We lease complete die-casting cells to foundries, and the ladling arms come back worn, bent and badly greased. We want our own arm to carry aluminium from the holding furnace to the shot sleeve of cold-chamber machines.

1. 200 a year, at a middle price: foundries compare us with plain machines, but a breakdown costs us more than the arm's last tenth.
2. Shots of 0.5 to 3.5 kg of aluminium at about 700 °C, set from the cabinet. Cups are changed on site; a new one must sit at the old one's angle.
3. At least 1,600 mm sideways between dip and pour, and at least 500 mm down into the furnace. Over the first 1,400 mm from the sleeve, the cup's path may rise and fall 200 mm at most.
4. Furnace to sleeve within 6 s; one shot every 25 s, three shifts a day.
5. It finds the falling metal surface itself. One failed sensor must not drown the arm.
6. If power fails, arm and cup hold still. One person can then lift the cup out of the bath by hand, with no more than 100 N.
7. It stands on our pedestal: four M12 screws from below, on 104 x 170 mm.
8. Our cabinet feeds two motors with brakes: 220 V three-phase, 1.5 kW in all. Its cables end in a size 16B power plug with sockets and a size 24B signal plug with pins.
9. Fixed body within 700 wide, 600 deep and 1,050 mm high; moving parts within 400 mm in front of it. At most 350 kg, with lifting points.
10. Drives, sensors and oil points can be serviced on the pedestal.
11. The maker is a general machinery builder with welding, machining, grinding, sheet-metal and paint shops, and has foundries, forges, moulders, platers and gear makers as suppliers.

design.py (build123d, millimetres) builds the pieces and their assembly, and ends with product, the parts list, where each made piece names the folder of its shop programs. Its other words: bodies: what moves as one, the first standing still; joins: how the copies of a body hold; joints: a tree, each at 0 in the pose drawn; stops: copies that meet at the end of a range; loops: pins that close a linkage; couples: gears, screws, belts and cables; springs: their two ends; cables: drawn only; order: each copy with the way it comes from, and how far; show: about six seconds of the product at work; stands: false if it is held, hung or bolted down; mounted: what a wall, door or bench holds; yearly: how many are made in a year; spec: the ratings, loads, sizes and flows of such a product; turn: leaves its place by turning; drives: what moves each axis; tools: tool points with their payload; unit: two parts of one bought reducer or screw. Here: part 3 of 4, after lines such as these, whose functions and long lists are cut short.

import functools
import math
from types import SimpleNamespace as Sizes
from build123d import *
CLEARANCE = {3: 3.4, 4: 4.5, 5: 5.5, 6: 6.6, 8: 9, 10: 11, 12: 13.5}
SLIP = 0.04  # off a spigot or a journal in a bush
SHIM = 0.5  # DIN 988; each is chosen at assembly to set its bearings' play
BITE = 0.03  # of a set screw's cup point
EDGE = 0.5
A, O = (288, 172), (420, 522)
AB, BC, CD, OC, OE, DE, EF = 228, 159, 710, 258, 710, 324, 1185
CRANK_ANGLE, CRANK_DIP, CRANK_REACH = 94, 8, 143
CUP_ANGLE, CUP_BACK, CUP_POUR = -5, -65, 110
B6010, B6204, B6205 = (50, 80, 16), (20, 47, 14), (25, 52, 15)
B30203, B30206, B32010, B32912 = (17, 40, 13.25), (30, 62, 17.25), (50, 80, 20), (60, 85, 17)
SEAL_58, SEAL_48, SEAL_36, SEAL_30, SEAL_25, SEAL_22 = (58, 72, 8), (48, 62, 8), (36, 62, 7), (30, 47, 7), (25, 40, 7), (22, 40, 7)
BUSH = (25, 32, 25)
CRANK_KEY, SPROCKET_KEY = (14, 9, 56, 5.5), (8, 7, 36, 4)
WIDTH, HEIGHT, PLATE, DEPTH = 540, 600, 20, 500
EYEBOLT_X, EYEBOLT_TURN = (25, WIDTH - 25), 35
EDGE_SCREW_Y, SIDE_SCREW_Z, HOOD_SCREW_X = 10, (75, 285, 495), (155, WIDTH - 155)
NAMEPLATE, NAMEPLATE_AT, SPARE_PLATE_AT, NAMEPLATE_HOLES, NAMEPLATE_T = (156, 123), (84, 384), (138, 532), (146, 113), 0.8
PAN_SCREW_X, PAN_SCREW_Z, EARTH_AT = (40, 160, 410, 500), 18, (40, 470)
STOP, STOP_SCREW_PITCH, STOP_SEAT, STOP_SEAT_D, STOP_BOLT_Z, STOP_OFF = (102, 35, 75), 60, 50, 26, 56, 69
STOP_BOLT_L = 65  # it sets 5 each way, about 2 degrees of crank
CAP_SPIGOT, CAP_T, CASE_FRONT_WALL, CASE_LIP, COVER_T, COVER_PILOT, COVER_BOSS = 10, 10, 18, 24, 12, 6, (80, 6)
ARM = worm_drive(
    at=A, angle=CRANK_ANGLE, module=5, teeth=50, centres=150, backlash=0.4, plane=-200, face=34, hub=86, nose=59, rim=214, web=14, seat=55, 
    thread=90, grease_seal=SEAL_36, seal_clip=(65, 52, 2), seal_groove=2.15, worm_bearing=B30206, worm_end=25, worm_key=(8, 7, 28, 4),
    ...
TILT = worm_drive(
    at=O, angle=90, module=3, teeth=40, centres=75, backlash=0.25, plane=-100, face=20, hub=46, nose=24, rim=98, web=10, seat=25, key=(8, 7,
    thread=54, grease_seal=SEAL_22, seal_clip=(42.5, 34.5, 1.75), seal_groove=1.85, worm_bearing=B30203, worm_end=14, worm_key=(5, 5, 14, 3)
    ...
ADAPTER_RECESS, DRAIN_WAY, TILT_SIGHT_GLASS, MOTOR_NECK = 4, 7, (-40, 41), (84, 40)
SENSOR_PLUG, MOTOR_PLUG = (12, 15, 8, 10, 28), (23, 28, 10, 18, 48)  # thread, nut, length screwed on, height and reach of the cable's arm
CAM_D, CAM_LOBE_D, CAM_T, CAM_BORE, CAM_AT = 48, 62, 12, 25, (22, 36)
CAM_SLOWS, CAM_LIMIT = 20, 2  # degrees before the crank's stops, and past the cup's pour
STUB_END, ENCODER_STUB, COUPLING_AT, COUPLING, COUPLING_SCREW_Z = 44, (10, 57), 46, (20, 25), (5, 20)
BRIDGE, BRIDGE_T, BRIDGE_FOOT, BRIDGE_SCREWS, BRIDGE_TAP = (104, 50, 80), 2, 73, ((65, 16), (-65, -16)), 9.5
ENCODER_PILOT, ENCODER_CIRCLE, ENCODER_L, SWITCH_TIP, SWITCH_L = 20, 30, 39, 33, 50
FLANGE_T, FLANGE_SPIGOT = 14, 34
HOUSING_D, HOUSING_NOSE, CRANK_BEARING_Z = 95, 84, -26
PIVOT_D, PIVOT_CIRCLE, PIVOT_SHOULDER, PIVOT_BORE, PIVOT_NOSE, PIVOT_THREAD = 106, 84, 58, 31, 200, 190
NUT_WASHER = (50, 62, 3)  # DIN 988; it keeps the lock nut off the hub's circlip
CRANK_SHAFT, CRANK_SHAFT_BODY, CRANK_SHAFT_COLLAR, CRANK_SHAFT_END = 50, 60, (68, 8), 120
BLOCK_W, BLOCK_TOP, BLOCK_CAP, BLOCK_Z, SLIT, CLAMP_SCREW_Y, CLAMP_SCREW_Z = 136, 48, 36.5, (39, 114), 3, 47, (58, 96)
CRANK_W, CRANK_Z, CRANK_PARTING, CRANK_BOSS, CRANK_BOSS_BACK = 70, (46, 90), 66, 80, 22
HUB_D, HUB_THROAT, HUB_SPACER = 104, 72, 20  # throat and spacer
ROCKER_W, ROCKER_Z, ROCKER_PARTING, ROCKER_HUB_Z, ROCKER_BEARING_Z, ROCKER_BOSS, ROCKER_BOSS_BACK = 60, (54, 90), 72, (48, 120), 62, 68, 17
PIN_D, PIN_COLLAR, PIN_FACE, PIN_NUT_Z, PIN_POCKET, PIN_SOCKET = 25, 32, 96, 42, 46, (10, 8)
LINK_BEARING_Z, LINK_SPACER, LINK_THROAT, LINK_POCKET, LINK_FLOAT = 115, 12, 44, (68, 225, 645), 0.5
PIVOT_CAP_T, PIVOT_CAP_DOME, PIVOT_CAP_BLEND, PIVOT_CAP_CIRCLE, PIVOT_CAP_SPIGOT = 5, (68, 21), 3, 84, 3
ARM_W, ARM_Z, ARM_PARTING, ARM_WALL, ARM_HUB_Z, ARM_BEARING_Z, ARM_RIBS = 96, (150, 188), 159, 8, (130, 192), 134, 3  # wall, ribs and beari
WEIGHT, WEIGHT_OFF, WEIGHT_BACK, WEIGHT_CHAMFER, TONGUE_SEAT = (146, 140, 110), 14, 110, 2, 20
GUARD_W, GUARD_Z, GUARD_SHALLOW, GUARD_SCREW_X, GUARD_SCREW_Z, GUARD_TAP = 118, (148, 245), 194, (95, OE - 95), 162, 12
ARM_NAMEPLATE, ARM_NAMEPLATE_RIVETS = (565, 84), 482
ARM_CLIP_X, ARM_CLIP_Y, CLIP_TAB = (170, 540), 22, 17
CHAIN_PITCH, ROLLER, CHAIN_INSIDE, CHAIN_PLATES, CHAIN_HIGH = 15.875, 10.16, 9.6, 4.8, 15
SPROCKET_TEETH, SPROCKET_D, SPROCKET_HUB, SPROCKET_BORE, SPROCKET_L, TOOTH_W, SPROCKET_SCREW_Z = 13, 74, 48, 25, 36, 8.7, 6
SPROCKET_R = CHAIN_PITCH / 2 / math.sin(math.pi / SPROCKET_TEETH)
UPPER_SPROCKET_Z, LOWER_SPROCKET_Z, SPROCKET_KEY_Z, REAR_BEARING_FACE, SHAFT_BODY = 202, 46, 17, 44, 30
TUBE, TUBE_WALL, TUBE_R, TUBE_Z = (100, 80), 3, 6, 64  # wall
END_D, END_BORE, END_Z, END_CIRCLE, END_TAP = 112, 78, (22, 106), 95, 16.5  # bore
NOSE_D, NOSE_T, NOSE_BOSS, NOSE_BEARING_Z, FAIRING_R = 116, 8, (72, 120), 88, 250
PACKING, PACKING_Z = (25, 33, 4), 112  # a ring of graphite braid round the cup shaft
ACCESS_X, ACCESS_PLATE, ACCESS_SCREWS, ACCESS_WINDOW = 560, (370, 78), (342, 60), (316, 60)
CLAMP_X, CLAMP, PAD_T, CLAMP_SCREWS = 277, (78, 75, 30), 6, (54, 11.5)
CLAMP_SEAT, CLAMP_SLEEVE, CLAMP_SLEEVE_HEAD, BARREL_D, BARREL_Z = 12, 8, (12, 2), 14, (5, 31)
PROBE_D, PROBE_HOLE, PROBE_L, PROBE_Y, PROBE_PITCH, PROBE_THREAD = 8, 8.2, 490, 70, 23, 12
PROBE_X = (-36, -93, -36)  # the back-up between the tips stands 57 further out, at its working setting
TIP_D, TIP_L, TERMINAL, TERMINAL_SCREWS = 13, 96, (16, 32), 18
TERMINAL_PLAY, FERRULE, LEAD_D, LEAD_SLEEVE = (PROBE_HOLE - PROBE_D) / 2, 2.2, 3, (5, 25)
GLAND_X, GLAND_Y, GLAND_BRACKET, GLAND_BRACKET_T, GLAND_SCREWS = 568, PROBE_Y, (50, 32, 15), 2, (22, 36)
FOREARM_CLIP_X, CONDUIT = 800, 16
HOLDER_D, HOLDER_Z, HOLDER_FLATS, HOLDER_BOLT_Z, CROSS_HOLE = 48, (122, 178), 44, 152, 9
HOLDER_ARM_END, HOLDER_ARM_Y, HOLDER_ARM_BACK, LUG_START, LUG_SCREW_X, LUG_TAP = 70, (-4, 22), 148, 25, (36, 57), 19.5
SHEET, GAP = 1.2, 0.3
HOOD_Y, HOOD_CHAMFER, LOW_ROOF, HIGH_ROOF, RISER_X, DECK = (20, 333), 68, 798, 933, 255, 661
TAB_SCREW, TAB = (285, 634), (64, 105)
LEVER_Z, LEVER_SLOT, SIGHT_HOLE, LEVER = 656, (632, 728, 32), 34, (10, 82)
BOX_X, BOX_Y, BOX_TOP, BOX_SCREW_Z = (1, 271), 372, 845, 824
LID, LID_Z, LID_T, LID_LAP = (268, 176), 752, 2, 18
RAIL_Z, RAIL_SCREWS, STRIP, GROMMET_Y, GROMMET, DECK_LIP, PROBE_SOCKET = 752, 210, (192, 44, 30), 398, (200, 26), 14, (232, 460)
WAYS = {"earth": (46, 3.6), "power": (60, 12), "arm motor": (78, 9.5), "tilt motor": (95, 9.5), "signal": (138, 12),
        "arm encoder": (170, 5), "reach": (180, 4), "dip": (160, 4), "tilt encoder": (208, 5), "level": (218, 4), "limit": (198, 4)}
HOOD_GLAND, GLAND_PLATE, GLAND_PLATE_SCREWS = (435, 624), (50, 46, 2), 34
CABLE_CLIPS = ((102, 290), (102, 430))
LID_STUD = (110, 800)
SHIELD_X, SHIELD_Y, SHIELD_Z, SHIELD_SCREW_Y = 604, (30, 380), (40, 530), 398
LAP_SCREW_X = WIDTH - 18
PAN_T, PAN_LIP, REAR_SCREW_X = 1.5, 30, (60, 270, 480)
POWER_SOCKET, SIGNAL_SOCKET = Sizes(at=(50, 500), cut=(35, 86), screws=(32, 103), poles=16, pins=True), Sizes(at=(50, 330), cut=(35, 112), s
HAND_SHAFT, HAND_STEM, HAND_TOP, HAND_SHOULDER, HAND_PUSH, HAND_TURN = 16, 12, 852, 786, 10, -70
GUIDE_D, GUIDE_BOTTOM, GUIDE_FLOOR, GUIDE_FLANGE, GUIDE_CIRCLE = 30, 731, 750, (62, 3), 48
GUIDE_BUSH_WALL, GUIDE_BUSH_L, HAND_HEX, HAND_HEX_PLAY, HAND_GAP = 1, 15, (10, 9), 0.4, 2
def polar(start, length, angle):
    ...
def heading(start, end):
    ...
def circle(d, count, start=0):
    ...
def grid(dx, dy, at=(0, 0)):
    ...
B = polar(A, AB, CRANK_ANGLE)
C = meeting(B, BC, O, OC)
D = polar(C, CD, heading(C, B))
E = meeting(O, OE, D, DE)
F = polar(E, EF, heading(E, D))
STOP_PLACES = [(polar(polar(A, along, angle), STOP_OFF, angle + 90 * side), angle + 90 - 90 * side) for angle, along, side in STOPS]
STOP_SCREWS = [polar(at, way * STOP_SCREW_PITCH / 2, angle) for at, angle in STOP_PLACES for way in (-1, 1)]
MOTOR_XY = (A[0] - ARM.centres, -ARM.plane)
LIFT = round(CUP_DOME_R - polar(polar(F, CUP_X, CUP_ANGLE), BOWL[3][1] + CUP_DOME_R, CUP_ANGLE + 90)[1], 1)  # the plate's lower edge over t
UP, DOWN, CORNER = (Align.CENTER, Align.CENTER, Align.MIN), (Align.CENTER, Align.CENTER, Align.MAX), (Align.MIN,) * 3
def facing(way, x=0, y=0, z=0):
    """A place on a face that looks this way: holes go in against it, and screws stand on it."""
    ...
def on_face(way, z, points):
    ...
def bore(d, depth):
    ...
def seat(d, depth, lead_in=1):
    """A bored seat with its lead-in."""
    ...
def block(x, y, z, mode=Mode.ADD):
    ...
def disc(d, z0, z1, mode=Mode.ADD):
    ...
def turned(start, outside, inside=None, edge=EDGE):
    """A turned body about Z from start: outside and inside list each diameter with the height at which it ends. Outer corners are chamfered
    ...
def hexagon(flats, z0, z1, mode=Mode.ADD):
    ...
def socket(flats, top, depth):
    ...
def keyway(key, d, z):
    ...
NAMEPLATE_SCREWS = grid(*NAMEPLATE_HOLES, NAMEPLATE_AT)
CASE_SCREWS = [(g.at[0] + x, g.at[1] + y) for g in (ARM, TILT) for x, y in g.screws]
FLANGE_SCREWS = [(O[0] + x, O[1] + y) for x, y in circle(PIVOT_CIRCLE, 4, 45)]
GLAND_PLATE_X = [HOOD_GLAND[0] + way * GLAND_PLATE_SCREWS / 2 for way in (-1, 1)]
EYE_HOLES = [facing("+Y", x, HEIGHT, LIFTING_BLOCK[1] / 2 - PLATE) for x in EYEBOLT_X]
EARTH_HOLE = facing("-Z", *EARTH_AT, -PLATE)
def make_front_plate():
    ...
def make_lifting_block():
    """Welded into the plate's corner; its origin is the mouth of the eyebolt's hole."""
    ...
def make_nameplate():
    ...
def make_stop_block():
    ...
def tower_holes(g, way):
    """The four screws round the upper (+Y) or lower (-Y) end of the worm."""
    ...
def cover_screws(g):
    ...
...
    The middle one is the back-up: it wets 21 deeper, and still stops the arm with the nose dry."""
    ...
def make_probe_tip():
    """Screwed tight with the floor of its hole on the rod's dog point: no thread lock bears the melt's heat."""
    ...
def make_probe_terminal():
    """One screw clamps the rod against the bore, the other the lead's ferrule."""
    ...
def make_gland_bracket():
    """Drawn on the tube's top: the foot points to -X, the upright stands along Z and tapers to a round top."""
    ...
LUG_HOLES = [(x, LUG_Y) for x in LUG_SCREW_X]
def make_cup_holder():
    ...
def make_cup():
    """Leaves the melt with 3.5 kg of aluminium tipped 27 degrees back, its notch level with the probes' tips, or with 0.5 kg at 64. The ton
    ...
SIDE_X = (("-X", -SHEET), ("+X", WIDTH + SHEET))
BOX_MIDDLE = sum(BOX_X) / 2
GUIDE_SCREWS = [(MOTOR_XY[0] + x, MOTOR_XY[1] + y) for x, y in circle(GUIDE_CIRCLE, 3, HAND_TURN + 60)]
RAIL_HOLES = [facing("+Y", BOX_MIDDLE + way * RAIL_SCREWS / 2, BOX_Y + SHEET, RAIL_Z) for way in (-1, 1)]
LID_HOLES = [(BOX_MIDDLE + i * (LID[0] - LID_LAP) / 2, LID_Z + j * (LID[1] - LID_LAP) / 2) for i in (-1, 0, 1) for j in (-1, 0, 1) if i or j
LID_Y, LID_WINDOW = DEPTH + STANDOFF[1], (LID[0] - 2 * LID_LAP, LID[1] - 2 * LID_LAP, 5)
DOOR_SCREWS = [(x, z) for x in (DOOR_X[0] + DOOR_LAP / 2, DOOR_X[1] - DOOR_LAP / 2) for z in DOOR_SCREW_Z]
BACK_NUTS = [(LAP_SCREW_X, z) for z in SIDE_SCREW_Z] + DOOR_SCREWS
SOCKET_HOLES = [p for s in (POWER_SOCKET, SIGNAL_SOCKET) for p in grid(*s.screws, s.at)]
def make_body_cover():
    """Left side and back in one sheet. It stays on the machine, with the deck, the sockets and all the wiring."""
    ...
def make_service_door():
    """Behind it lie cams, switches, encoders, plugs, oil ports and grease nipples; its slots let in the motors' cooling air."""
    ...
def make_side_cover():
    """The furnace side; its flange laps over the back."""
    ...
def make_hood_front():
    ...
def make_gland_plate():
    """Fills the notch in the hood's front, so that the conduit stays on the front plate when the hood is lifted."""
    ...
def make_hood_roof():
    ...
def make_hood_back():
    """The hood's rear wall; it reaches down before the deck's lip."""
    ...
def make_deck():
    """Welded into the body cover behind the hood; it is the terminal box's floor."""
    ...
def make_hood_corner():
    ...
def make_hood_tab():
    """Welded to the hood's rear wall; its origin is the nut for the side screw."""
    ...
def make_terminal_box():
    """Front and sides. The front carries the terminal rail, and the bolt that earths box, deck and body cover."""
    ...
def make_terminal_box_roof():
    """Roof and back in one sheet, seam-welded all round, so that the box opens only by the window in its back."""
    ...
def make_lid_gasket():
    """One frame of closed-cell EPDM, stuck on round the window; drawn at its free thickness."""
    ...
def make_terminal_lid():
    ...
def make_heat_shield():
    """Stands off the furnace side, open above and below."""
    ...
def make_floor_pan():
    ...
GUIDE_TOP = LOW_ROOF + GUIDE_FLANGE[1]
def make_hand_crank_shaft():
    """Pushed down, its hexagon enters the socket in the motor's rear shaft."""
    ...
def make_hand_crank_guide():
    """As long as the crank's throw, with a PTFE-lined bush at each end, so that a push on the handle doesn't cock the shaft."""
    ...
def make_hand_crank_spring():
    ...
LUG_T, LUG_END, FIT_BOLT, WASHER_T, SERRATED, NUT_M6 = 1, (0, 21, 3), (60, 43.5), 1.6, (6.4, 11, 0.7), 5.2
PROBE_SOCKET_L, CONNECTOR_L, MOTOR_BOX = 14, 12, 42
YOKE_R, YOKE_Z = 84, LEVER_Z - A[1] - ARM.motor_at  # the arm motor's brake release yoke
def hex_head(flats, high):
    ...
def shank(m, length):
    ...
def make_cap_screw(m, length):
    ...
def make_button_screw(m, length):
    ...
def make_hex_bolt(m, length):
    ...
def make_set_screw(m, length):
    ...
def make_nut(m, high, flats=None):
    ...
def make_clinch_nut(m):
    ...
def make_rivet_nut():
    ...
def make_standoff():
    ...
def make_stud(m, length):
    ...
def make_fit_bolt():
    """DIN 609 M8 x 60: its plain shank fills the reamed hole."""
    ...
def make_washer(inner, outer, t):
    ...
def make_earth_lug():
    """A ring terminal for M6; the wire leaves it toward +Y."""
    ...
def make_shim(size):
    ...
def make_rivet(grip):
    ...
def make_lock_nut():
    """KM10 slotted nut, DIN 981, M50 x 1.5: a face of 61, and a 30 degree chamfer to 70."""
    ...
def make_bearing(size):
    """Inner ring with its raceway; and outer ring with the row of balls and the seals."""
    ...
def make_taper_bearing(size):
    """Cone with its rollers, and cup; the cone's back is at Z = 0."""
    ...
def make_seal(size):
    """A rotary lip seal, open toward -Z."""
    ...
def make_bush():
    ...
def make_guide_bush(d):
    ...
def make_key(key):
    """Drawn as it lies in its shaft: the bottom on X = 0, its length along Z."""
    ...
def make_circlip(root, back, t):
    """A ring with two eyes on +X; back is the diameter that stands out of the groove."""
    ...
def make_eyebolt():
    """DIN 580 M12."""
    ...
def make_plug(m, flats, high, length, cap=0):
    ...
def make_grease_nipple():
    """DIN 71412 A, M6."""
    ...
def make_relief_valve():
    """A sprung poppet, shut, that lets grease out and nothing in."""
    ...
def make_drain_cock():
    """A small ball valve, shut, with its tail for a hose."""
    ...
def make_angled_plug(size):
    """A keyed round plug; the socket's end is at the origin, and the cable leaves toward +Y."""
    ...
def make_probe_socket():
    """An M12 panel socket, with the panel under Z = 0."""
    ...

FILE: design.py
def make_gland():
    """Takes the conduit on +Z; its thread points to -Z."""
    with BuildPart() as gland:
        hex_head(25, 6)
        disc(21, 6, 12)
        hexagon(25, 12, 30)
        shank(20, 11)
        disc(14, -11, 12, Mode.SUBTRACT)
        disc(CONDUIT + 0.2, 8, 30, Mode.SUBTRACT)
    return gland.part


def make_conduit_clip():
    """Its screw is at the origin; the conduit runs along X."""
    r = CONDUIT / 2 + 0.1
    with BuildPart() as clip:
        block((-7, 7), (-7, CLIP_TAB), (0, 1.5))
        with Locations(facing("+X", 0, CLIP_TAB, r + 1.2)):
            Cylinder(r + 1.2, 14)
            Cylinder(r, 14, mode=Mode.SUBTRACT)
        disc(CLEARANCE[5], 0, 2, Mode.SUBTRACT)
    return clip.part


SPROCKET_SCREWS = [(0, SPROCKET_BORE / 2 + SPROCKET_KEY[1] - SPROCKET_KEY[3]), (90, SPROCKET_BORE / 2)]  # angle and radius: one on the key, one on the shaft


def make_sprocket():
    """ANSI 50 with a hub each side, and a tooth over the keyway."""
    with BuildPart() as sprocket:
        with BuildSketch(Plane.XY.offset(SPROCKET_L / 2)):
            Circle(SPROCKET_D / 2)
            with PolarLocations(SPROCKET_R, SPROCKET_TEETH, 180 / SPROCKET_TEETH):
                Circle(ROLLER / 2 + 0.1, mode=Mode.SUBTRACT)
                Polygon((-2.5, -4.5), (7.5, -10.2), (7.5, 10.2), (-2.5, 4.5), align=None, mode=Mode.SUBTRACT)
        extrude(amount=TOOTH_W / 2, both=True)
        turned(0, [(SPROCKET_HUB, SPROCKET_L)])
        with Locations((0, 0, SPROCKET_L), facing("-Z")):
            seat(SPROCKET_BORE, SPROCKET_L / 2, EDGE)
        keyway(SPROCKET_KEY, SPROCKET_BORE, (0, SPROCKET_L))
        with Locations(*[Rot(0, 0, angle) * facing("+X", SPROCKET_HUB / 2, 0, SPROCKET_SCREW_Z) for angle, _ in SPROCKET_SCREWS]):
            bore(6, SPROCKET_HUB / 2)
    return sprocket.part


TOOTH_ANGLE, TURNBUCKLE = 360 / SPROCKET_TEETH, 90


def turnbuckle():
    with BuildPart() as tensioner:
        hexagon(13, -30, 30)
        Cylinder(4, TURNBUCKLE)
        with Locations((0, 0, TURNBUCKLE / 2), (0, 0, -TURNBUCKLE / 2)):
            Box(CHAIN_INSIDE + 2 * CHAIN_PLATES, CHAIN_HIGH, 10)
    return tensioner.part


def make_chain(centres, first, second, turnbuckles):
    """A roller chain round sprockets at the origin and at X = centres, turned to these angles; turnbuckles gives the X of one in the upper strand, and in the lower."""
    def wrap(angle, run):
        """The pins round a sprocket at the origin: in from run[0] on the upper strand, out to run[1] on the lower."""
        lead = (angle + TOOTH_ANGLE / 2 - 90) % TOOTH_ANGLE
        seated = math.ceil((180 - lead) / TOOTH_ANGLE)
        start, end = lead / TOOTH_ANGLE * CHAIN_PITCH, ((lead - 180) / TOOTH_ANGLE + seated) * CHAIN_PITCH
        upper = [(k * CHAIN_PITCH - start, SPROCKET_R) for k in range(int((run[0] + start) / CHAIN_PITCH), 0, -1)]
        lower = [(k * CHAIN_PITCH + end, -SPROCKET_R) for k in range(int((run[1] - end) / CHAIN_PITCH) + 1)]
        return upper + [polar((0, 0), SPROCKET_R, 90 + lead + k * TOOTH_ANGLE) for k in range(seated)] + lower

    middles, spare = list(zip(turnbuckles, (SPROCKET_R, -SPROCKET_R))), TURNBUCKLE / 2 + 12
    room = [(x - spare, centres - x - spare) if x else (centres / 2, centres / 2) for x in (*turnbuckles, 0)[:2]]
    near, far = wrap(first, (room[0][0], room[1][0])), [(centres - x, -y) for x, y in wrap(second + 180, (room[1][1], room[0][1]))]
    with BuildPart() as chain:
        with BuildSketch(Plane.XY.offset(CHAIN_INSIDE / 2), Plane.XY.offset(-CHAIN_INSIDE / 2 - CHAIN_PLATES)):
            with Locations((centres / 2, 0)):
                SlotCenterToCenter(centres, 2 * SPROCKET_R + CHAIN_HIGH)
                SlotCenterToCenter(centres, 2 * SPROCKET_R - CHAIN_HIGH, mode=Mode.SUBTRACT)
        extrude(amount=CHAIN_PLATES)
        with Locations(*near, *far):
            Cylinder(ROLLER / 2, CHAIN_INSIDE)
        with Locations(*middles):
            Box(TURNBUCKLE, 2 * CHAIN_HIGH, 3 * CHAIN_INSIDE, mode=Mode.SUBTRACT)
        with Locations(*[facing("+X", x, y) for x, y in middles]):
            add(turnbuckle())
    return chain.part


def make_reducer(g):
    """Planetary reducer: case, hollow output, and input hub."""
    core, split, top = g.worm_end + 20, g.worm_key[2] + 12, g.reducer_h
    with BuildPart() as case:
        turned(1 - ADAPTER_RECESS, [(g.worm_bearing[1] - SLIP, 0), (g.adapter_d, 8), (g.reducer_d, top - 14)])
        block((-g.square / 2, g.square / 2), (-g.square / 2, g.square / 2), (top - 14, top))
        disc(core + 0.2, -ADAPTER_RECESS, top, Mode.SUBTRACT)
        disc(core + 16.2, split - 10.1, split + 10.6, Mode.SUBTRACT)
        disc(g.spigot, top - 4, top, Mode.SUBTRACT)
        with Locations(*on_face("+Z", 8, circle(g.reducer_circle, 4))):
            bore(CLEARANCE[8], 8)
        with Locations(*on_face("+Z", top, circle(g.motor_circle, 4, 45))):
            bore(g.motor_screw, 14)
    with BuildPart() as output:
        turned(0, [(core, split - 10), (core + 16, split)], [(g.worm_end, split)])
        keyway(g.worm_key, g.worm_end, (0, split))
    with BuildPart() as hub:
        turned(split + 0.5, [(core + 16, split + 10.5), (core, top - 5)], [(g.motor_shaft[0], top - 5)])
        keyway(motor_key(g), g.motor_shaft[0], (split, top))
    return case.part, output.part, hub.part


def motor_key(g):
    return (6, 6, 28, 3.5) if g is ARM else (4, 4, 14, 2.5)


def motor_levels(g):
    """Where the fins end, the brake begins and the fan cowl begins."""
    return [round(share * g.motor_h) for share in (0.6, 0.65, 0.84)]


def motor_socket(g):
    """The end of the round socket on a motor's terminal box."""
    return facing("+Y", 0, g.motor_d / 2 + MOTOR_BOX + CONNECTOR_L, motor_levels(g)[0] - 10 - g.motor_d / 4)


def make_motor(g):
    """Flange motor with a spring brake: stator with its housing, and rotor. The terminal box looks back."""
    r, (fins, brake, cowl), (shaft, reach) = g.motor_d / 2, motor_levels(g), g.motor_shaft
    core, neck = (0.48 * g.motor_d, 0.15 * g.motor_h, 0.46 * g.motor_h), [MOTOR_NECK] * (g is TILT)
    first_fin = MOTOR_NECK[1] if neck else 28
    with BuildPart() as stator:
        turned(-3, [(g.spigot - SLIP, 0), g.flange, *neck, (g.motor_d - 18, brake), (g.motor_d - 26, cowl), (g.motor_d, g.motor_h)], edge=1)
        with BuildSketch(Plane.XY.offset(first_fin + 1)):
            with PolarLocations(r - 5, 21, 120, 300, endpoint=True):
                Rectangle(10, 2.5)
        extrude(amount=fins - first_fin - 1)
        block((-0.5 * r, 0.5 * r), (r - 20, r + MOTOR_BOX), (fins - r - 10, fins - 10))
        with Locations(motor_socket(g)):
            Cylinder(MOTOR_PLUG[0] / 2, CONNECTOR_L, align=DOWN)
        with Locations(*on_face("+Z", g.motor_h, circle(1.3 * r, 12))):
            bore(0.22 * r, 4)
        with Locations(*on_face("+Z", g.flange[1], circle(g.motor_circle, 4, 45))):
            bore(g.motor_screw + 2, g.flange[1])
        disc(shaft + 1.2, -3, g.motor_h if g is ARM else cowl, Mode.SUBTRACT)
        disc(core[0] + 0.6, core[1] - 0.5, core[2] + 0.5, Mode.SUBTRACT)
        if g is ARM:
            block((-YOKE_R, 20 - r), (-10, 10), (YOKE_Z - 10, YOKE_Z + 10))
            with Locations(facing("-X", -YOKE_R, 0, YOKE_Z)):
                bore(LEVER[0], 16)
    with BuildPart() as rotor:
        turned(2 - reach, [(shaft, 0), (shaft + 1, core[1]), (core[0], core[2]), (shaft + 1, g.motor_h + 1 if g is ARM else cowl - 1)])
        with Locations((shaft / 2 - motor_key(g)[3], 0, -reach / 2 - 1)):
            add(make_key(motor_key(g)))
        if g is ARM:
            socket(HAND_HEX[0] + HAND_HEX_PLAY, g.motor_h + 1, HAND_PUSH - HAND_GAP)
            with Locations((0, 0, g.motor_h + 1)):
                seat(HAND_HEX[0], 2, 2)
    return stator.part, rotor.part


def make_encoder():
    """Body 40 across, and shaft of 6; the shaft points to -Z."""
    with BuildPart() as body:
        turned(-5, [(ENCODER_PILOT, 0), (40, ENCODER_L), (SENSOR_PLUG[0], ENCODER_L + CONNECTOR_L)], [(6.1, 20), (0, ENCODER_L + CONNECTOR_L)])
        with Locations(*on_face("-Z", 0, circle(ENCODER_CIRCLE, 3, 90))):
            bore(3, 7)
    with BuildPart() as shaft:
        turned(-21, [(6, 19.9)])
    return body.part, shaft.part


def make_coupling():
    with BuildPart() as coupling:
        turned(0, [(COUPLING[0], 9), (COUPLING[0] - 3, COUPLING[1] - 9), COUPLING], [(ENCODER_STUB[0], COUPLING[1] / 2), (6, COUPLING[1])])
        with Locations(*[facing("+Y", 0, COUPLING[0] / 2, z) for z in COUPLING_SCREW_Z]):
            bore(4, COUPLING[0] / 2)
    return coupling.part


def make_switch():
    """Inductive, M12 x 1; its sensing face is at the origin, its connector at the far end."""
    with BuildPart() as switch:
        turned(0, [(SENSOR_PLUG[0], SWITCH_L)])
    return switch.part


def make_socket(s):
    """A bulkhead housing with its insert; it opens toward +Z, and the rib at one end keys the plug."""
    half = s.cut[1] / 2
    with BuildPart() as housing:
        with BuildSketch():
            RectangleRounded(43, s.screws[1] + 10, 4)
            with Locations(*grid(*s.screws)):
                Circle(CLEARANCE[4] / 2, mode=Mode.SUBTRACT)
        extrude(amount=4)
        with BuildSketch():
            RectangleRounded(42, 2 * half + 6, 4)
        extrude(amount=28)
        block((-17, 17), (1 - half, half - 1), (16, 28), Mode.SUBTRACT)
        block((-15, 15), (4 - half, half - 4), (-18, 16 if s.pins else 24))
        block((4, 8), (half - 4, half), (16, 27))
        with Locations((0, 0, 24)):
            with GridLocations(14, 8, 2, s.poles // 2):
                Cylinder(1.3, 8, align=DOWN, mode=Mode.ADD if s.pins else Mode.SUBTRACT)
    return housing.part


def make_terminal_rail():
    with BuildPart() as rail:
        block((-RAIL_SCREWS / 2 - 8, RAIL_SCREWS / 2 + 8), (-17.5, 17.5), (0, 1.5))
        with Locations((0, 0, 1.5)):
            Box(*STRIP, align=UP)
            with GridLocations(6, 0, 32, 1):
                Box(5.2, 30, 42, align=UP)
        with Locations(*on_face("+Z", 1.5, circle(RAIL_SCREWS, 2))):
            bore(CLEARANCE[5], 1.5)
    return rail.part


def make_grommet():
    """A closed entry plate that grips each cable in a hole of its own."""
    with BuildPart() as grommet:
        for grow, z0, z1 in ((12, 0, 6), (6, -SHEET, 0), (9, -SHEET - 2, -SHEET)):
            with BuildSketch(Plane.XY.offset(z0)):
                SlotOverall(GROMMET[0] + grow, GROMMET[1] + grow)
                for x, d in WAYS.values():
                    with Locations((x - BOX_MIDDLE, 0)):
                        Circle(d / 2, mode=Mode.SUBTRACT)
            extrude(amount=z1 - z0)
    return grommet.part


# ======== Where everything lies

FRONT, BODY = Plane((0, 0, LIFT), (1, 0, 0), (0, -1, 0)).location, Pos(0, 0, LIFT)
DRIVES = (ARM, TILT)


def pivot(at, angle=0):
    return FRONT * Pos(*at) * Rot(0, 0, angle)


def up(z):
    return Pos(0, 0, z)


def case(g):
    return pivot(g.at)


def wheel(g):
    return pivot(g.at, g.angle)

def tower(g):
    return BODY * Pos(g.at[0] - g.centres, -g.plane, g.at[1])


def meshed(g):
    """The worm, turned so that its thread lies in the wheel's gaps."""
    return tower(g) * Rot(0, 0, g.teeth * (g.angle - 180))


def rotor(g):
    return tower(g) * up(g.motor_at) * Rot(0, 0, HAND_TURN)


def behind(g):
    """The outer face of a case cover, with Z pointing back."""
    return case(g) * facing("-Z", z=g.back - COVER_T)


def keyed(key, d, middle):
    return Pos(d / 2 - key[3], 0, middle)


ARM_ANGLE, FOREARM_ANGLE = heading(O, E), heading(F, E)
ELBOW_ANGLE = CUP_ANGLE - EF / CHAIN_PITCH % 1 * TOOTH_ANGLE
CRANK, ROCKER, LINK, MAIN, FOREARM = wheel(ARM), pivot(O, heading(O, C)), pivot(C, heading(C, D)), pivot(O, ARM_ANGLE), pivot(F, FOREARM_ANGLE)
ELBOW, ELBOW_SHAFT, CUP = pivot(E, FOREARM_ANGLE + 180), pivot(E, ELBOW_ANGLE), pivot(F, CUP_ANGLE)
PINS = [pivot(B, CRANK_ANGLE), pivot(C, heading(O, C)), pivot(D, FOREARM_ANGLE)]
HUBS = [(ROCKER, ROCKER_BEARING_Z), (MAIN, ARM_BEARING_Z), (pivot(E, ARM_ANGLE), ARM_BEARING_Z)]
STOP_BLOCKS = [pivot(at, angle) for at, angle in STOP_PLACES]
SPROCKETS = [wheel(TILT) * up(UPPER_SPROCKET_Z), ELBOW_SHAFT * up(UPPER_SPROCKET_Z), ELBOW_SHAFT * up(LOWER_SPROCKET_Z), CUP * up(LOWER_SPROCKET_Z)]
SPROCKET_SCREW_PLACES = [place * Rot(0, 0, angle) * facing("+X", r - BITE + 8, 0, SPROCKET_SCREW_Z) for place in SPROCKETS for angle, r in SPROCKET_SCREWS]
CHAIN_Z = SPROCKET_L / 2
# The arm's switches come on where it slows for the sleeve and for the furnace; the cup's, once it tips forward of level and past its pour
CAM_ANGLES = (CRANK_ANGLE - CRANK_REACH + CAM_SLOWS - 90, CRANK_ANGLE - CRANK_DIP - CAM_SLOWS + 270, CUP_ANGLE - 90, CUP_ANGLE - CUP_POUR - CAM_LIMIT + 90)
CAM_SEATS = [(g, way, side, at) for g in DRIVES for way, side, at in (("+X", 1, CAM_AT[0]), ("-X", -1, CAM_AT[1]))]
CAMS = [pivot(g.at, angle) * up(g.back - COVER_T - at) for (g, _, _, at), angle in zip(CAM_SEATS, CAM_ANGLES)]
SWITCHES = [behind(g) * facing(way, side * SWITCH_TIP, 0, at) for g, way, side, at in CAM_SEATS]
SWITCH_LEG = BRIDGE[0] / 2 - SWITCH_TIP
ENCODERS = [behind(g) * up(BRIDGE[2] + BRIDGE_T) for g in DRIVES]
UNDER_DECK = BODY * facing("-Z", *PROBE_SOCKET, DECK - SHEET)
SENSOR_PLUGS = [*[place * up(SWITCH_L) * Rot(0, 0, 90 * side) for place, (_, _, side, _) in zip(SWITCHES, CAM_SEATS)],
                *[place * up(ENCODER_L + CONNECTOR_L) * Rot(0, 0, 90) for place in ENCODERS], UNDER_DECK * up(PROBE_SOCKET_L) * Rot(0, 0, -90)]
MOTOR_PLUGS = [tower(g) * up(g.motor_at) * motor_socket(g) for g in DRIVES]
FRONT_CRANK_BEARING, REAR_CRANK_BEARING = CRANK * up(CRANK_BEARING_Z), CRANK * facing("-Z", z=ARM.hub_back)
HUB_ENDS = [place * up(ARM_BEARING_Z + 2 * B6010[2] + HUB_SPACER) for place in (case(TILT), ELBOW)]
PIN_BEARINGS = [pin * up(LINK_BEARING_Z + k * (B6205[2] + LINK_SPACER)) for pin in PINS for k in (0, 1)]
HUB_BEARINGS = [hub * up(z + k * (B6010[2] + HUB_SPACER)) for hub, z in HUBS for k in (0, 1)]
TILT_BEARING, NOSE_BEARING = wheel(TILT) * up(TILT.hub_back - B6205[2]), CUP * up(NOSE_BEARING_Z)
REAR_BEARINGS = [shaft * up(REAR_BEARING_FACE - B6204[2]) for shaft in (ELBOW_SHAFT, CUP)]
CLAMP_BLOCK = FOREARM * ON_TUBE * up(PAD_T)
PROBES = [FOREARM * facing("+X", x, PROBE_Y, TUBE_Z - across) for x, across in zip(PROBE_X, PROBE_ACROSS)]
PROBE_SCREW_L = 25
TERMINALS = [place * Pos(0, TERMINAL_PLAY, PROBE_L) for place in PROBES]
LEAD_SLEEVES = [place * Pos(0, -2, TERMINAL[1] / 2 + 4) for place in TERMINALS]
CLIPS = [place * Rot(0, 0, 180) for place in [MAIN * hole for hole in ARM_CLIP_HOLES] + [FOREARM * FOREARM_CLIP_HOLE]]
GLANDS = [BODY * facing("-Y", HOOD_GLAND[0], HOOD_Y[0], HOOD_GLAND[1]), FOREARM * facing("+X", GLAND_X + GLAND_BRACKET_T, GLAND_Y, TUBE_Z)]
HAND, GUIDE = BODY * Pos(*MOTOR_XY) * Rot(0, 0, HAND_TURN), BODY * Pos(*MOTOR_XY) * Rot(0, 0, HAND_TURN + 60)
SOCKETS = [BODY * facing("+Y", s.at[0], DEPTH + SHEET, s.at[1]) for s in (POWER_SOCKET, SIGNAL_SOCKET)]
WALL_CLIPS = [BODY * facing("-Y", x, DEPTH, z) * Rot(0, 0, 90) for x, z in CABLE_CLIPS]
TAB_SCREWS = [BODY * facing(way, x, *TAB_SCREW) for way, x in SIDE_X]
COVER_WASHERS = [facing("-X", -SHEET, EDGE_SCREW_Y, z) for z in SIDE_SCREW_Z]
COVER_SCREWS = [
    *[place * up(WASHER_T) for place in COVER_WASHERS],
    *[facing("+Y", x, DEPTH + SHEET, PAN_SCREW_Z) for x in REAR_SCREW_X], *[facing("+Y", LAP_SCREW_X, DEPTH + 2 * SHEET, z) for z in SIDE_SCREW_Z]]
SHIELD_SCREWS = [facing("+X", WIDTH + 2 * SHEET, y, z) for y in (EDGE_SCREW_Y, SHIELD_SCREW_Y) for z in SIDE_SCREW_Z]
COVER_NUTS = [*[facing("-X", WIDTH, SHIELD_SCREW_Y, z) for z in SIDE_SCREW_Z], *[facing("-Y", x, DEPTH, z) for x, z in BACK_NUTS]]
# Earth points on front plate, lid and box; on each a serrated washer bites into a spot that is left bare
EARTH_POINTS = [FRONT * EARTH_HOLE * Rot(0, 0, 180), BODY * facing("-Y", LID_STUD[0], LID_Y, LID_STUD[1]) * Rot(0, 0, -90), BODY * facing("+Y", BOX_MIDDLE, BOX_Y + SHEET, BOX_SCREW_Z) * Rot(0, 0, 90)]
EARTH_LUGS = [place * up(SERRATED[2] + under) for place, under in zip(EARTH_POINTS, (0, 0, NUT_M6))]
TAB_NUTS = [facing("+X", SHEET, *TAB_SCREW), facing("-X", WIDTH - SHEET, *TAB_SCREW)]


def worm_bearings(g):
    return [tower(g) * facing("-Z", z=g.low_bearing + g.worm_bearing[2]), tower(g) * up(g.high_bearing)]


def grease_seal_place(g):
    """Lip up, so that the upper bearing keeps its grease; its back lies on a circlip."""
    return tower(g) * facing("-Z", z=g.grease_seal_at + g.grease_seal[2])


if __name__ == "__main__":
    arm_reducer, tilt_reducer, arm_motor, tilt_motor, encoder = make_reducer(ARM), make_reducer(TILT), make_motor(ARM), make_motor(TILT), make_encoder()
    lifting_block, stop_block, cam, sensor_bracket, link_pin, pivot_cap = make_lifting_block(), make_stop_block(), make_cam(), make_sensor_bracket(), make_link_pin(), make_pivot_cap()
    link_spacers, hub_spacers = (make_link_inner_spacer(), make_link_outer_spacer()), (make_hub_inner_spacer(), make_hub_outer_spacer())
    forearm_end, rear_flange, probe_rod, probe_tip, probe_terminal = make_forearm_end(), make_rear_flange(), make_probe_rod(), make_probe_tip(), make_probe_terminal()
    hood_corner, hood_tab, sprocket, eyebolt, bush, lock_nut = make_hood_corner(), make_hood_tab(), make_sprocket(), make_eyebolt(), make_bush(), make_lock_nut()
    hub_circlip, sprocket_circlip, rivet = make_circlip(HUB_GROOVE[0], 71, 2.5), make_circlip(23.9, 30.5, 1.2), make_rivet(SHEET + NAMEPLATE_T)
    breather, drain_plug, gland, clip = make_plug(12, 17, 6, 10, 10), make_plug(12, 17, 6, 10), make_gland(), make_conduit_clip()
    coupling, switch, rivet_nut, earth_lug, sight_glass = make_coupling(), make_switch(), make_rivet_nut(), make_earth_lug(), make_plug(20, 26, 8, 9)
    nipple, drain_cock, probe_barrel, clamp_sleeve, clip_stud = make_grease_nipple(), make_drain_cock(), make_probe_barrel(), make_probe_clamp_sleeve(), make_stud(5, 10)
    nut_washer, washer, lead_sleeve, fairing = make_washer(NUT_WASHER[0] + 0.2, *NUT_WASHER[1:]), make_washer(6.4, 12, WASHER_T), make_washer(LEAD_D, *LEAD_SLEEVE), make_fairing()
    relief_valve, standoff, serrated_washer = make_relief_valve(), make_standoff(), make_washer(*SERRATED)
    assembly = Compound(children=[
        FRONT * make_front_plate(),  # Front plate-1
        pivot(NAMEPLATE_AT) * make_nameplate(),  # Nameplate-1
        *[pivot(at) * up(NAMEPLATE_T) * make_button_screw(3, 6) for at in NAMEPLATE_SCREWS],  # Nameplate screw
        *[FRONT * hole * lifting_block for hole in EYE_HOLES],  # Lifting block
        *[FRONT * hole * Rot(0, 0, EYEBOLT_TURN) * eyebolt for hole in EYE_HOLES],  # Eyebolt
        *[place * stop_block for place in STOP_BLOCKS],  # Stop block
        *[pivot(at) * up(STOP_SEAT) * make_cap_screw(12, 65) for at in STOP_SCREWS],  # Stop screw
        *[place * facing("+Y", 0, CRANK_W / 2 - STOP_OFF + STOP_BOLT_L, STOP_BOLT_Z) * make_hex_bolt(16, STOP_BOLT_L) for place in STOP_BLOCKS],  # Stop bolt
        *[place * facing("+Y", 0, STOP[1] / 2, STOP_BOLT_Z) * make_nut(16, 8) for place in STOP_BLOCKS],  # Stop lock nut
        case(ARM) * make_arm_gear_case(),  # Arm gear case-1
        case(TILT) * make_tilt_gear_case(),  # Tilt gear case-1
        *[pivot(at) * up(-10.5) * make_cap_screw(10, 25) for at in CASE_SCREWS],  # Case screw
        case(ARM) * make_crank_bearing_housing(),  # Crank bearing housing-1
        case(TILT) * make_hollow_pivot(),  # Hollow pivot-1
        *[pivot(at) * up(FLANGE_T - 8.5) * make_cap_screw(8, 20) for at in FLANGE_SCREWS],  # Flange screw
        case(ARM) * up(FLANGE_T - SEAL_58[2]) * make_seal(SEAL_58),  # Crank shaft seal-1
        behind(ARM) * up(COVER_BOSS[1] - SEAL_48[2]) * make_seal(SEAL_48),  # Rear crank shaft seal-1
        case(TILT) * up(-FLANGE_SPIGOT) * make_seal(SEAL_30),  # Pivot seal-1
        behind(TILT) * up(COVER_BOSS[1] - SEAL_25[2]) * make_seal(SEAL_25),  # Tilt shaft seal-1
        *[place * up(PIVOT_NOSE - BUSH[2]) * bush for place in (case(TILT), ELBOW)],  # Bush
        CRANK * make_crank_shaft(),  # Crank shaft-1
        wheel(TILT) * make_tilt_shaft(),  # Tilt shaft-1
        FRONT_CRANK_BEARING * make_taper_bearing(B32912)[0],  # Front crank bearing cone-1
        FRONT_CRANK_BEARING * make_taper_bearing(B32912)[1],  # Front crank bearing cup-1
        REAR_CRANK_BEARING * make_taper_bearing(B32010)[0],  # Crank bearing cone-1
        REAR_CRANK_BEARING * make_taper_bearing(B32010)[1],  # Crank bearing cup-1
        TILT_BEARING * make_bearing(B6205)[0],  # Tilt bearing inner ring-1
        TILT_BEARING * make_bearing(B6205)[1],  # Tilt bearing outer ring-1
        wheel(ARM) * make_arm_wheel(),  # Arm worm wheel-1
        wheel(TILT) * make_tilt_wheel(),  # Tilt worm wheel-1
        wheel(ARM) * keyed(ARM.key, ARM.seat, wheel_key_z(ARM)) * make_key(ARM.key),  # Arm wheel key-1
        wheel(TILT) * keyed(TILT.key, TILT.seat, wheel_key_z(TILT)) * make_key(TILT.key),  # Tilt wheel key-1
        case(ARM) * up(ARM.hub_back - ARM.bearing[2] - SHIM) * make_shim(ARM.shims[0]),  # Arm shaft shim-1
        case(TILT) * up(TILT.hub_back - TILT.bearing[2] - SHIM) * make_shim(TILT.shims[0]),  # Tilt shaft shim-1
        case(ARM) * make_arm_case_cover(),  # Arm case cover-1
        case(TILT) * make_tilt_case_cover(),  # Tilt case cover-1
        *[case(ARM) * on_cover(ARM, *at) * make_cap_screw(8, 25) for at in cover_screws(ARM)],  # Arm cover screw
        *[case(TILT) * on_cover(TILT, *at) * make_cap_screw(6, 20) for at in cover_screws(TILT)],  # Tilt cover screw
        *[case(g) * cover_ports(g)[0][0] * breather for g in DRIVES],  # Breather
        *[case(g) * cover_ports(g)[1][0] * drain_cock for g in DRIVES],  # Drain cock
        *[tower(g) * facing("-Z", z=g.bottom - CAP_T) * drain_plug for g in DRIVES],  # Drain plug
        *[place * sight_glass for place in (case(ARM) * SIGHT_GLASS_HOLE, case(TILT) * cover_ports(TILT)[2][0])],  # Oil sight glass
        *[case(g) * nipple_hole(g) * nipple for g in DRIVES],  # Grease nipple
        *[tower(g) * up(g.top) * vent_hole(g) * relief_valve for g in DRIVES],  # Grease relief valve
        tower(ARM) * up(ARM.seal_clip_at) * make_circlip(*ARM.seal_clip),  # Arm seal circlip-1
        tower(TILT) * up(TILT.seal_clip_at) * make_circlip(*TILT.seal_clip),  # Tilt seal circlip-1
        grease_seal_place(ARM) * make_seal(ARM.grease_seal),  # Arm grease seal-1
        grease_seal_place(TILT) * make_seal(TILT.grease_seal),  # Tilt grease seal-1
        meshed(ARM) * make_arm_worm(),  # Arm worm-1
        meshed(TILT) * make_tilt_worm(),  # Tilt worm-1
        *[place * make_taper_bearing(ARM.worm_bearing)[0] for place in worm_bearings(ARM)],  # Arm worm bearing cone
        *[place * make_taper_bearing(ARM.worm_bearing)[1] for place in worm_bearings(ARM)],  # Arm worm bearing cup
        *[place * make_taper_bearing(TILT.worm_bearing)[0] for place in worm_bearings(TILT)],  # Tilt worm bearing cone
        *[place * make_taper_bearing(TILT.worm_bearing)[1] for place in worm_bearings(TILT)],  # Tilt worm bearing cup
        meshed(ARM) * keyed(ARM.worm_key, ARM.worm_end, worm_key_z(ARM)) * make_key(ARM.worm_key),  # Arm worm key-1
        meshed(TILT) * keyed(TILT.worm_key, TILT.worm_end, worm_key_z(TILT)) * make_key(TILT.worm_key),  # Tilt worm key-1
        tower(ARM) * up(ARM.low_bearing - SHIM) * make_shim(ARM.shims[1]),  # Arm worm shim-1
        tower(TILT) * up(TILT.low_bearing - SHIM) * make_shim(TILT.shims[1]),  # Tilt worm shim-1
        tower(ARM) * up(ARM.bottom) * make_arm_worm_cap(),  # Arm worm cap-1
        tower(TILT) * up(TILT.bottom) * make_tilt_worm_cap(),  # Tilt worm cap-1
        *[case(ARM) * hole * up(CAP_T) * make_cap_screw(8, 20) for hole in tower_holes(ARM, "-Y")],  # Arm worm cap screw
        *[case(TILT) * hole * up(CAP_T) * make_cap_screw(6, 20) for hole in tower_holes(TILT, "-Y")],  # Tilt worm cap screw
        tower(ARM) * up(ARM.top) * make_arm_adapter(),  # Arm adapter-1
        tower(TILT) * up(TILT.top) * make_tilt_adapter(),  # Tilt adapter-1
        *[case(ARM) * hole * up(ARM.adapter_t - 8.5) * make_cap_screw(8, 20) for hole in tower_holes(ARM, "+Y")],  # Arm adapter screw
        *[case(TILT) * hole * up(TILT.adapter_t - 6.5) * make_cap_screw(6, 16) for hole in tower_holes(TILT, "+Y")],  # Tilt adapter screw
        tower(ARM) * up(ARM.reducer_at) * arm_reducer[0],  # Arm reducer case-1
        meshed(ARM) * up(ARM.reducer_at) * arm_reducer[1],  # Arm reducer output-1
        rotor(ARM) * up(-ARM.reducer_h) * arm_reducer[2],  # Arm reducer input-1
        tower(TILT) * up(TILT.reducer_at) * tilt_reducer[0],  # Tilt reducer case-1
        meshed(TILT) * up(TILT.reducer_at) * tilt_reducer[1],  # Tilt reducer output-1
        rotor(TILT) * up(-TILT.reducer_h) * tilt_reducer[2],  # Tilt reducer input-1
        *[tower(g) * Pos(*at, g.reducer_at + 8) * make_cap_screw(8, 20) for g in DRIVES for at in circle(g.reducer_circle, 4)],  # Reducer screw
        tower(ARM) * up(ARM.motor_at) * arm_motor[0],  # Arm motor stator-1
        rotor(ARM) * arm_motor[1],  # Arm motor rotor-1
        tower(TILT) * up(TILT.motor_at) * tilt_motor[0],  # Tilt motor stator-1
        rotor(TILT) * tilt_motor[1],  # Tilt motor rotor-1
        *[tower(ARM) * Pos(*at, ARM.motor_at + ARM.flange[1]) * make_cap_screw(10, 25) for at in circle(ARM.motor_circle, 4, 45)],  # Arm motor screw
        *[tower(TILT) * Pos(*at, TILT.motor_at + TILT.flange[1]) * make_hex_bolt(8, 20) for at in circle(TILT.motor_circle, 4, 45)],  # Tilt motor screw
        *[place * make_angled_plug(MOTOR_PLUG) for place in MOTOR_PLUGS],  # Motor plug
        *[place * cam for place in CAMS],  # Cam
        *[place * facing("-X", -CAM_BORE / 2 - 10) * make_set_screw(6, 10) for place in CAMS],  # Cam set screw
        *[behind(g) * up(COUPLING_AT) * coupling for g in DRIVES],  # Encoder coupling
        *[behind(g) * facing("+Y", 0, d / 2 + 5, COUPLING_AT + z) * make_set_screw(4, 5) for g in DRIVES for d, z in zip((ENCODER_STUB[0], 6), COUPLING_SCREW_Z)],  # Coupling set screw
        *[behind(g) * sensor_bracket for g in DRIVES],  # Sensor bracket
        *[behind(g) * Pos(*at, BRIDGE_T) * make_button_screw(5, 10) for g in DRIVES for at in BRIDGE_SCREWS],  # Bracket screw
        *[place * encoder[0] for place in ENCODERS],  # Encoder body
        *[place * encoder[1] for place in ENCODERS],  # Encoder shaft
        *[place * facing("-Z", *at, -BRIDGE_T) * make_cap_screw(3, 8) for place in ENCODERS for at in circle(ENCODER_CIRCLE, 3, 90)],  # Encoder screw
        *[place * switch for place in SWITCHES],  # Proximity switch
        *[place * up(z) * make_nut(12, 6) for z in (SWITCH_LEG + BRIDGE_T, SWITCH_LEG - 6) for place in SWITCHES],  # Switch nut
        *[place * make_angled_plug(SENSOR_PLUG) for place in SENSOR_PLUGS],  # Sensor plug
        CRANK * make_crank(),  # Crank-1
        CRANK * make_crank_cap(),  # Crank cap-1
        CRANK * keyed(CRANK_KEY, CRANK_SHAFT, sum(BLOCK_Z) / 2) * make_key(CRANK_KEY),  # Crank key-1
        *[CRANK * facing("-X", 12.5 - BLOCK_CAP, y, z) * make_cap_screw(12, 45) for y, z in CLAMP_SCREWS_AT],  # Clamp screw
        CRANK * up(BLOCK_Z[1]) * make_circlip(47, 57, 2),  # Crank circlip-1
        ROCKER * make_rocker(),  # Rocker-1
        case(TILT) * make_dust_ring(),  # Dust ring-1
        MAIN * make_main_arm(),  # Main arm-1
        *[place * make_bearing(B6010)[0] for place in HUB_BEARINGS],  # Hub bearing inner ring
        *[place * make_bearing(B6010)[1] for place in HUB_BEARINGS],  # Hub bearing outer ring
        *[hub * up(z + B6010[2]) * hub_spacers[0] for hub, z in HUBS],  # Hub inner spacer
        *[hub * up(z + B6010[2]) * hub_spacers[1] for hub, z in HUBS],  # Hub outer spacer
        *[hub * up(hub_clip_z(z)) * hub_circlip for hub, z in HUBS],  # Hub circlip
        *[place * nut_washer for place in HUB_ENDS],  # Hub nut washer
        *[place * up(NUT_WASHER[2]) * lock_nut for place in HUB_ENDS],  # Hub lock nut
        MAIN * TAIL * make_counterweight(),  # Counterweight-1
        MAIN * TAIL * make_counterweight_tongue(),  # Counterweight tongue-1
        *[MAIN * TAIL * hole * up(-TONGUE_SEAT) * make_cap_screw(12, 45) for hole in TONGUE_HOLES],  # Counterweight screw
        MAIN * make_chain_cover_face(),  # Chain cover face-1
        MAIN * make_chain_cover_rim(),  # Chain cover rim-1
        *[MAIN * hole * up(GUARD_W / 2 - GUARD_PAD) * washer for hole in GUARD_HOLES],  # Chain cover washer
        *[MAIN * hole * up(GUARD_W / 2 - GUARD_PAD + WASHER_T) * make_cap_screw(6, 12) for hole in GUARD_HOLES],  # Chain cover screw
        MAIN * Pos(OE / 2, 0, GUARD_Z[1]) * make_arm_nameplate(),  # Arm nameplate-1
        *[MAIN * Pos((OE + side * ARM_NAMEPLATE_RIVETS) / 2, 0, GUARD_Z[1] + NAMEPLATE_T) * rivet for side in (-1, 1)],  # Rivet
        LINK * make_drive_link(),  # Drive link-1
        *[place * link_pin for place in PINS[:2]],  # Link pin
        PINS[2] * make_forearm_pin(),  # Forearm pin-1
        *[place * make_nut(20, 10) for place in [pin * facing("-Z", z=PIN_NUT_Z) for pin in PINS[:2]] + [pin * up(PIN_JOURNAL_END) for pin in PINS]],  # Pin nut
        PINS[2] * facing("-Z", z=END_Z[0]) * make_nut(16, 8),  # Forearm pin nut-1
        *[place * make_bearing(B6205)[0] for place in PIN_BEARINGS],  # Pin bearing inner ring
        *[place * make_bearing(B6205)[1] for place in PIN_BEARINGS],  # Pin bearing outer ring
        *[pin * up(LINK_BEARING_Z + B6205[2]) * link_spacers[0] for pin in PINS],  # Link inner spacer
        *[pin * up(LINK_BEARING_Z + B6205[2]) * link_spacers[1] for pin in PINS],  # Link outer spacer
        *[LINK * place * pivot_cap for place in CAPS],  # Pivot cap
        *[LINK * place * up(PIVOT_CAP_T) * make_cap_screw(5, 12) for place in CAP_SCREWS],  # Pivot cap screw
        FOREARM * make_forearm_tube(),  # Forearm tube-1
        *[place * forearm_end for place in (ELBOW, FOREARM)],  # Forearm housing
        *[place * up(TUBE_Z) * Rot(turn, 0, 0) * up(-TUBE_Z) * fairing for place in (ELBOW, FOREARM) for turn in (0, 180)],  # Weld fairing
        *[FOREARM * hole * rivet_nut for hole in RIVET_NUT_HOLES],  # Rivet nut
        PINS[2] * make_pin_bush(),  # Pin bush-1
        FOREARM * ON_TUBE * make_probe_pad(),  # Probe pad-1
        ELBOW * make_elbow_sleeve(),  # Elbow sleeve-1
        *[ELBOW * Pos(*at, END_Z[1] + FLANGE_T - 8.5) * make_cap_screw(8, 20) for at in circle(END_CIRCLE, 4)],  # Sleeve screw, thread lock
        FOREARM * make_nose_flange(),  # Nose flange-1
        FOREARM * up(PACKING_Z) * make_washer(*PACKING),  # Nose packing-1
        *[FOREARM * Pos(*at, END_Z[1] + NOSE_T) * make_hex_bolt(8, 20) for at in circle(END_CIRCLE, 4)],  # Nose bolt
        *[place * rear_flange for place in (ELBOW, FOREARM)],  # Rear flange
        *[place * facing("-Z", *at, END_Z[0] - NOSE_T) * make_hex_bolt(8, 20) for place in (ELBOW, FOREARM) for at in circle(END_CIRCLE, 4)],  # Rear flange bolt
        ELBOW_SHAFT * make_elbow_shaft(),  # Elbow shaft-1
        CUP * make_cup_shaft(),  # Cup shaft-1
        NOSE_BEARING * make_bearing(B6205)[0],  # Nose bearing inner ring-1
        NOSE_BEARING * make_bearing(B6205)[1],  # Nose bearing outer ring-1
        *[place * make_bearing(B6204)[0] for place in REAR_BEARINGS],  # Rear bearing inner ring
        *[place * make_bearing(B6204)[1] for place in REAR_BEARINGS],  # Rear bearing outer ring
        *[place * sprocket for place in SPROCKETS],  # Sprocket
        *[place * keyed(SPROCKET_KEY, SPROCKET_BORE, SPROCKET_KEY_Z) * make_key(SPROCKET_KEY) for place in SPROCKETS],  # Sprocket key
        *[place * make_set_screw(6, 8) for place in SPROCKET_SCREW_PLACES],  # Sprocket set screw
        *[place * up(SPROCKET_CLIP_Z - UPPER_SPROCKET_Z) * sprocket_circlip for place in SPROCKETS[:2]],  # Sprocket circlip
        MAIN * up(UPPER_SPROCKET_Z + CHAIN_Z) * make_chain(OE, TILT.angle - ARM_ANGLE, ELBOW_ANGLE - ARM_ANGLE, (OE / 2, OE / 2)),  # Upper chain-1
        FOREARM * up(LOWER_SPROCKET_Z + CHAIN_Z) * make_chain(EF, CUP_ANGLE - FOREARM_ANGLE, ELBOW_ANGLE - FOREARM_ANGLE, (ACCESS_X,)),  # Lower chain-1
        FOREARM * Pos(ACCESS_X, 0, TUBE_FRONT) * make_access_plate(),  # Access plate-1
        *[FOREARM * Pos(*at, TUBE_FRONT + SHEET) * make_button_screw(5, 12) for at in ACCESS_HOLES],  # Access plate screw, thread lock
        CLAMP_BLOCK * make_probe_clamp(),  # Probe clamp-1
        *[CLAMP_BLOCK * Pos(*at) * clamp_sleeve for at in CLAMP_HOLES],  # Probe clamp sleeve
        *[CLAMP_BLOCK * Pos(*at, CLAMP[2] - CLAMP_SEAT + CLAMP_SLEEVE_HEAD[1]) * make_cap_screw(5, 25) for at in CLAMP_HOLES],  # Probe clamp screw, thread lock
        *[CLAMP_BLOCK * Pos(0, y) * probe_barrel for y in PROBE_ACROSS],  # Probe barrel
        *[place * probe_rod for place in PROBES],  # Probe rod
        *[place * up(PROBE_THREAD) * probe_tip for place in PROBES[::2]],  # Probe tip

        *[CLAMP_BLOCK * Pos(0, y, PROBE_HEIGHT + PROBE_D / 2 - BITE + PROBE_SCREW_L) * make_set_screw(6, PROBE_SCREW_L) for y in PROBE_ACROSS],  # Probe set screw
        *[CLAMP_BLOCK * Pos(0, y, BARREL_Z[1]) * make_nut(6, NUT_M6) for y in PROBE_ACROSS],  # Probe lock nut
        *[place * probe_terminal for place in TERMINALS],  # Probe terminal
        *[place * facing("+Y", 0, PROBE_D - PROBE_HOLE / 2 - BITE + 8, -TERMINAL_SCREWS / 2) * make_cap_screw(4, 8) for place in TERMINALS],  # Terminal screw
        *[place * facing("+Y", 0, FERRULE - PROBE_HOLE / 2 + 12, TERMINAL_SCREWS / 2) * make_cap_screw(4, 12) for place in TERMINALS],  # Ferrule screw
        *[place * lead_sleeve for place in LEAD_SLEEVES],  # Lead sleeve
        FOREARM * facing("+Y", GLAND_X, TUBE_TOP, TUBE_Z) * make_gland_bracket(),  # Gland bracket-1
        *[FOREARM * hole * up(GLAND_BRACKET_T) * make_button_screw(5, 12) for hole in GLAND_BRACKET_HOLES],  # Gland bracket screw
        BODY * make_gland_plate(),  # Gland plate-1
        *[BODY * Pos(x, EDGE_SCREW_Y, HEIGHT + GLAND_PLATE[2]) * make_button_screw(6, 12) for x in GLAND_PLATE_X],  # Gland plate screw
        *[place * gland for place in GLANDS],  # Conduit gland
        *[place * facing("-Z", z=-t) * make_nut(20, 5, 25) for place, t in zip(GLANDS, (GLAND_PLATE[2], GLAND_BRACKET_T))],  # Gland nut
        *[place * clip for place in CLIPS],  # Conduit clip
        *[place * up(1.5) * make_button_screw(5, 12) for place in CLIPS],  # Clip screw
        CUP * make_cup_holder(),  # Cup holder-1
        CUP * make_cup(),  # Cup-1
        *[CUP * facing("-Z", *at, HOLDER_ARM_BACK + 8.5) * make_cap_screw(8, 35) for at in LUG_HOLES],  # Cup screw
        CUP * facing("+Y", 0, HOLDER_FLATS / 2, HOLDER_BOLT_Z) * make_fit_bolt(),  # Cross bolt-1
        CUP * facing("-Y", 0, -HOLDER_FLATS / 2, HOLDER_BOLT_Z) * make_nut(8, 6.8),  # Cross bolt nut-1
        BODY * make_floor_pan(),  # Floor pan-1
        *[BODY * facing("+Y", x, PLATE + PAN_T, PAN_SCREW_Z) * make_cap_screw(6, 12) for x in PAN_SCREW_X],  # Pan screw
        *[BODY * facing("-Y", x, DEPTH - PAN_T, PAN_SCREW_Z) * make_clinch_nut(6) for x in REAR_SCREW_X],  # Pan nut
        SOCKETS[0] * make_socket(POWER_SOCKET),  # Power socket-1
        SOCKETS[1] * make_socket(SIGNAL_SOCKET),  # Signal socket-1
        *[BODY * facing("-Y", x, DEPTH, z) * make_clinch_nut(4) for x, z in SOCKET_HOLES],  # Socket nut
        *[BODY * facing("+Y", x, DEPTH + SHEET + 4, z) * make_cap_screw(4, 8) for x, z in SOCKET_HOLES],  # Socket screw
        UNDER_DECK * make_probe_socket(),  # Probe socket-1
        UNDER_DECK * facing("-Z", z=-SHEET) * make_nut(12, 6),  # Probe socket nut-1
        *[place * up(-SHEET) * clip_stud for place in WALL_CLIPS],  # Clip stud
        *[place * clip for place in WALL_CLIPS],  # Cable clip
        *[place * up(1.5) * make_nut(5, 4.7) for place in WALL_CLIPS],  # Clip nut
        BODY * make_hood_front(),  # Hood front-1
        BODY * make_hood_roof(),  # Hood roof-1
        BODY * make_hood_back(),  # Hood back-1
        *[BODY * Pos(x, HOOD_Y[0] + GAP, HEIGHT) * Rot(0, 0, turn) * hood_corner for x, turn in ((GAP, 0), (WIDTH - GAP, 90))],  # Hood corner
        *[BODY * Plane((x, *TAB_SCREW), (0, 1, 0), (1, 0, 0)).location * hood_tab for x in (SHEET, WIDTH)],  # Hood tab
        *[BODY * place * make_clinch_nut(6) for place in TAB_NUTS],  # Tab nut
        *[place * washer for place in TAB_SCREWS],  # Tab washer
        *[place * up(WASHER_T) * make_cap_screw(6, 12) for place in TAB_SCREWS],  # Tab screw
        *[BODY * Pos(x, EDGE_SCREW_Y, HEIGHT + SHEET) * make_button_screw(6, 12) for x in HOOD_SCREW_X],  # Hood screw
        BODY * make_deck(),  # Deck-1
        BODY * make_terminal_box(),  # Terminal box-1
        BODY * make_terminal_box_roof(),  # Terminal box roof-1
        BODY * facing("+Y", BOX_MIDDLE, BOX_Y + SHEET, RAIL_Z) * make_terminal_rail(),  # Terminal rail-1
        *[BODY * hole * up(-SHEET) * clip_stud for hole in RAIL_HOLES],  # Rail stud
        *[BODY * hole * up(1.5) * make_nut(5, 4.7) for hole in RAIL_HOLES],  # Rail nut
        *[BODY * facing("-Z", *at, LOW_ROOF - SHEET) * make_clinch_nut(5) for at in GUIDE_SCREWS],  # Hood nut
        BODY * Pos(BOX_MIDDLE, GROMMET_Y, DECK) * make_grommet(),  # Grommet-1
        *[BODY * facing("+Y", x, DEPTH, z) * standoff for x, z in LID_HOLES],  # Lid standoff
        BODY * make_lid_gasket(),  # Lid gasket-1
        BODY * make_terminal_lid(),  # Terminal lid-1
        *[BODY * facing("+Y", x, LID_Y + LID_T, z) * make_button_screw(5, 10) for x, z in LID_HOLES],  # Lid screw
        EARTH_POINTS[1] * up(-LID_T) * make_stud(6, 12),  # Earth stud-1
        EARTH_POINTS[2] * facing("-Z", z=-SHEET) * make_button_screw(6, 16),  # Earth bolt-1
        *[place * serrated_washer for place in EARTH_POINTS],  # Earth washer
        *[place * earth_lug for place in EARTH_LUGS],  # Earth lug
        EARTH_LUGS[0] * up(LUG_T) * make_cap_screw(6, 12),  # Earth screw-1
        *[place * make_nut(6, NUT_M6) for place in (EARTH_LUGS[1] * up(LUG_T), EARTH_LUGS[2] * up(-NUT_M6), EARTH_LUGS[2] * up(LUG_T))],  # Earth nut
        BODY * make_body_cover(),  # Body cover-1
        BODY * make_side_cover(),  # Side cover-1
        *[BODY * place * make_clinch_nut(6) for place in COVER_NUTS],  # Cover nut
        *[BODY * place * washer for place in COVER_WASHERS],  # Cover washer
        *[BODY * place * make_cap_screw(6, 12) for place in COVER_SCREWS],  # Cover screw
        BODY * make_service_door(),  # Service door-1
        *[BODY * facing("+Y", x, DEPTH + 2 * SHEET, z) * make_cap_screw(6, 12) for x, z in DOOR_SCREWS],  # Door screw
        BODY * make_heat_shield(),  # Heat shield-1
        *[BODY * place * make_cap_screw(6, 12) for place in SHIELD_SCREWS],  # Shield screw
        GUIDE * make_hand_crank_guide(),  # Hand crank guide-1
        GUIDE * up(GUIDE_BOTTOM) * make_guide_bush(HAND_STEM),  # Lower guide bush-1
        GUIDE * up(GUIDE_TOP - GUIDE_BUSH_L) * make_guide_bush(HAND_SHAFT),  # Upper guide bush-1
        *[BODY * Pos(*at, GUIDE_TOP) * make_button_screw(5, 10) for at in GUIDE_SCREWS],  # Guide screw
        HAND * up(GUIDE_FLOOR) * make_hand_crank_spring(),  # Hand crank spring-1
        HAND * make_hand_crank_shaft(),  # Hand crank shaft-1
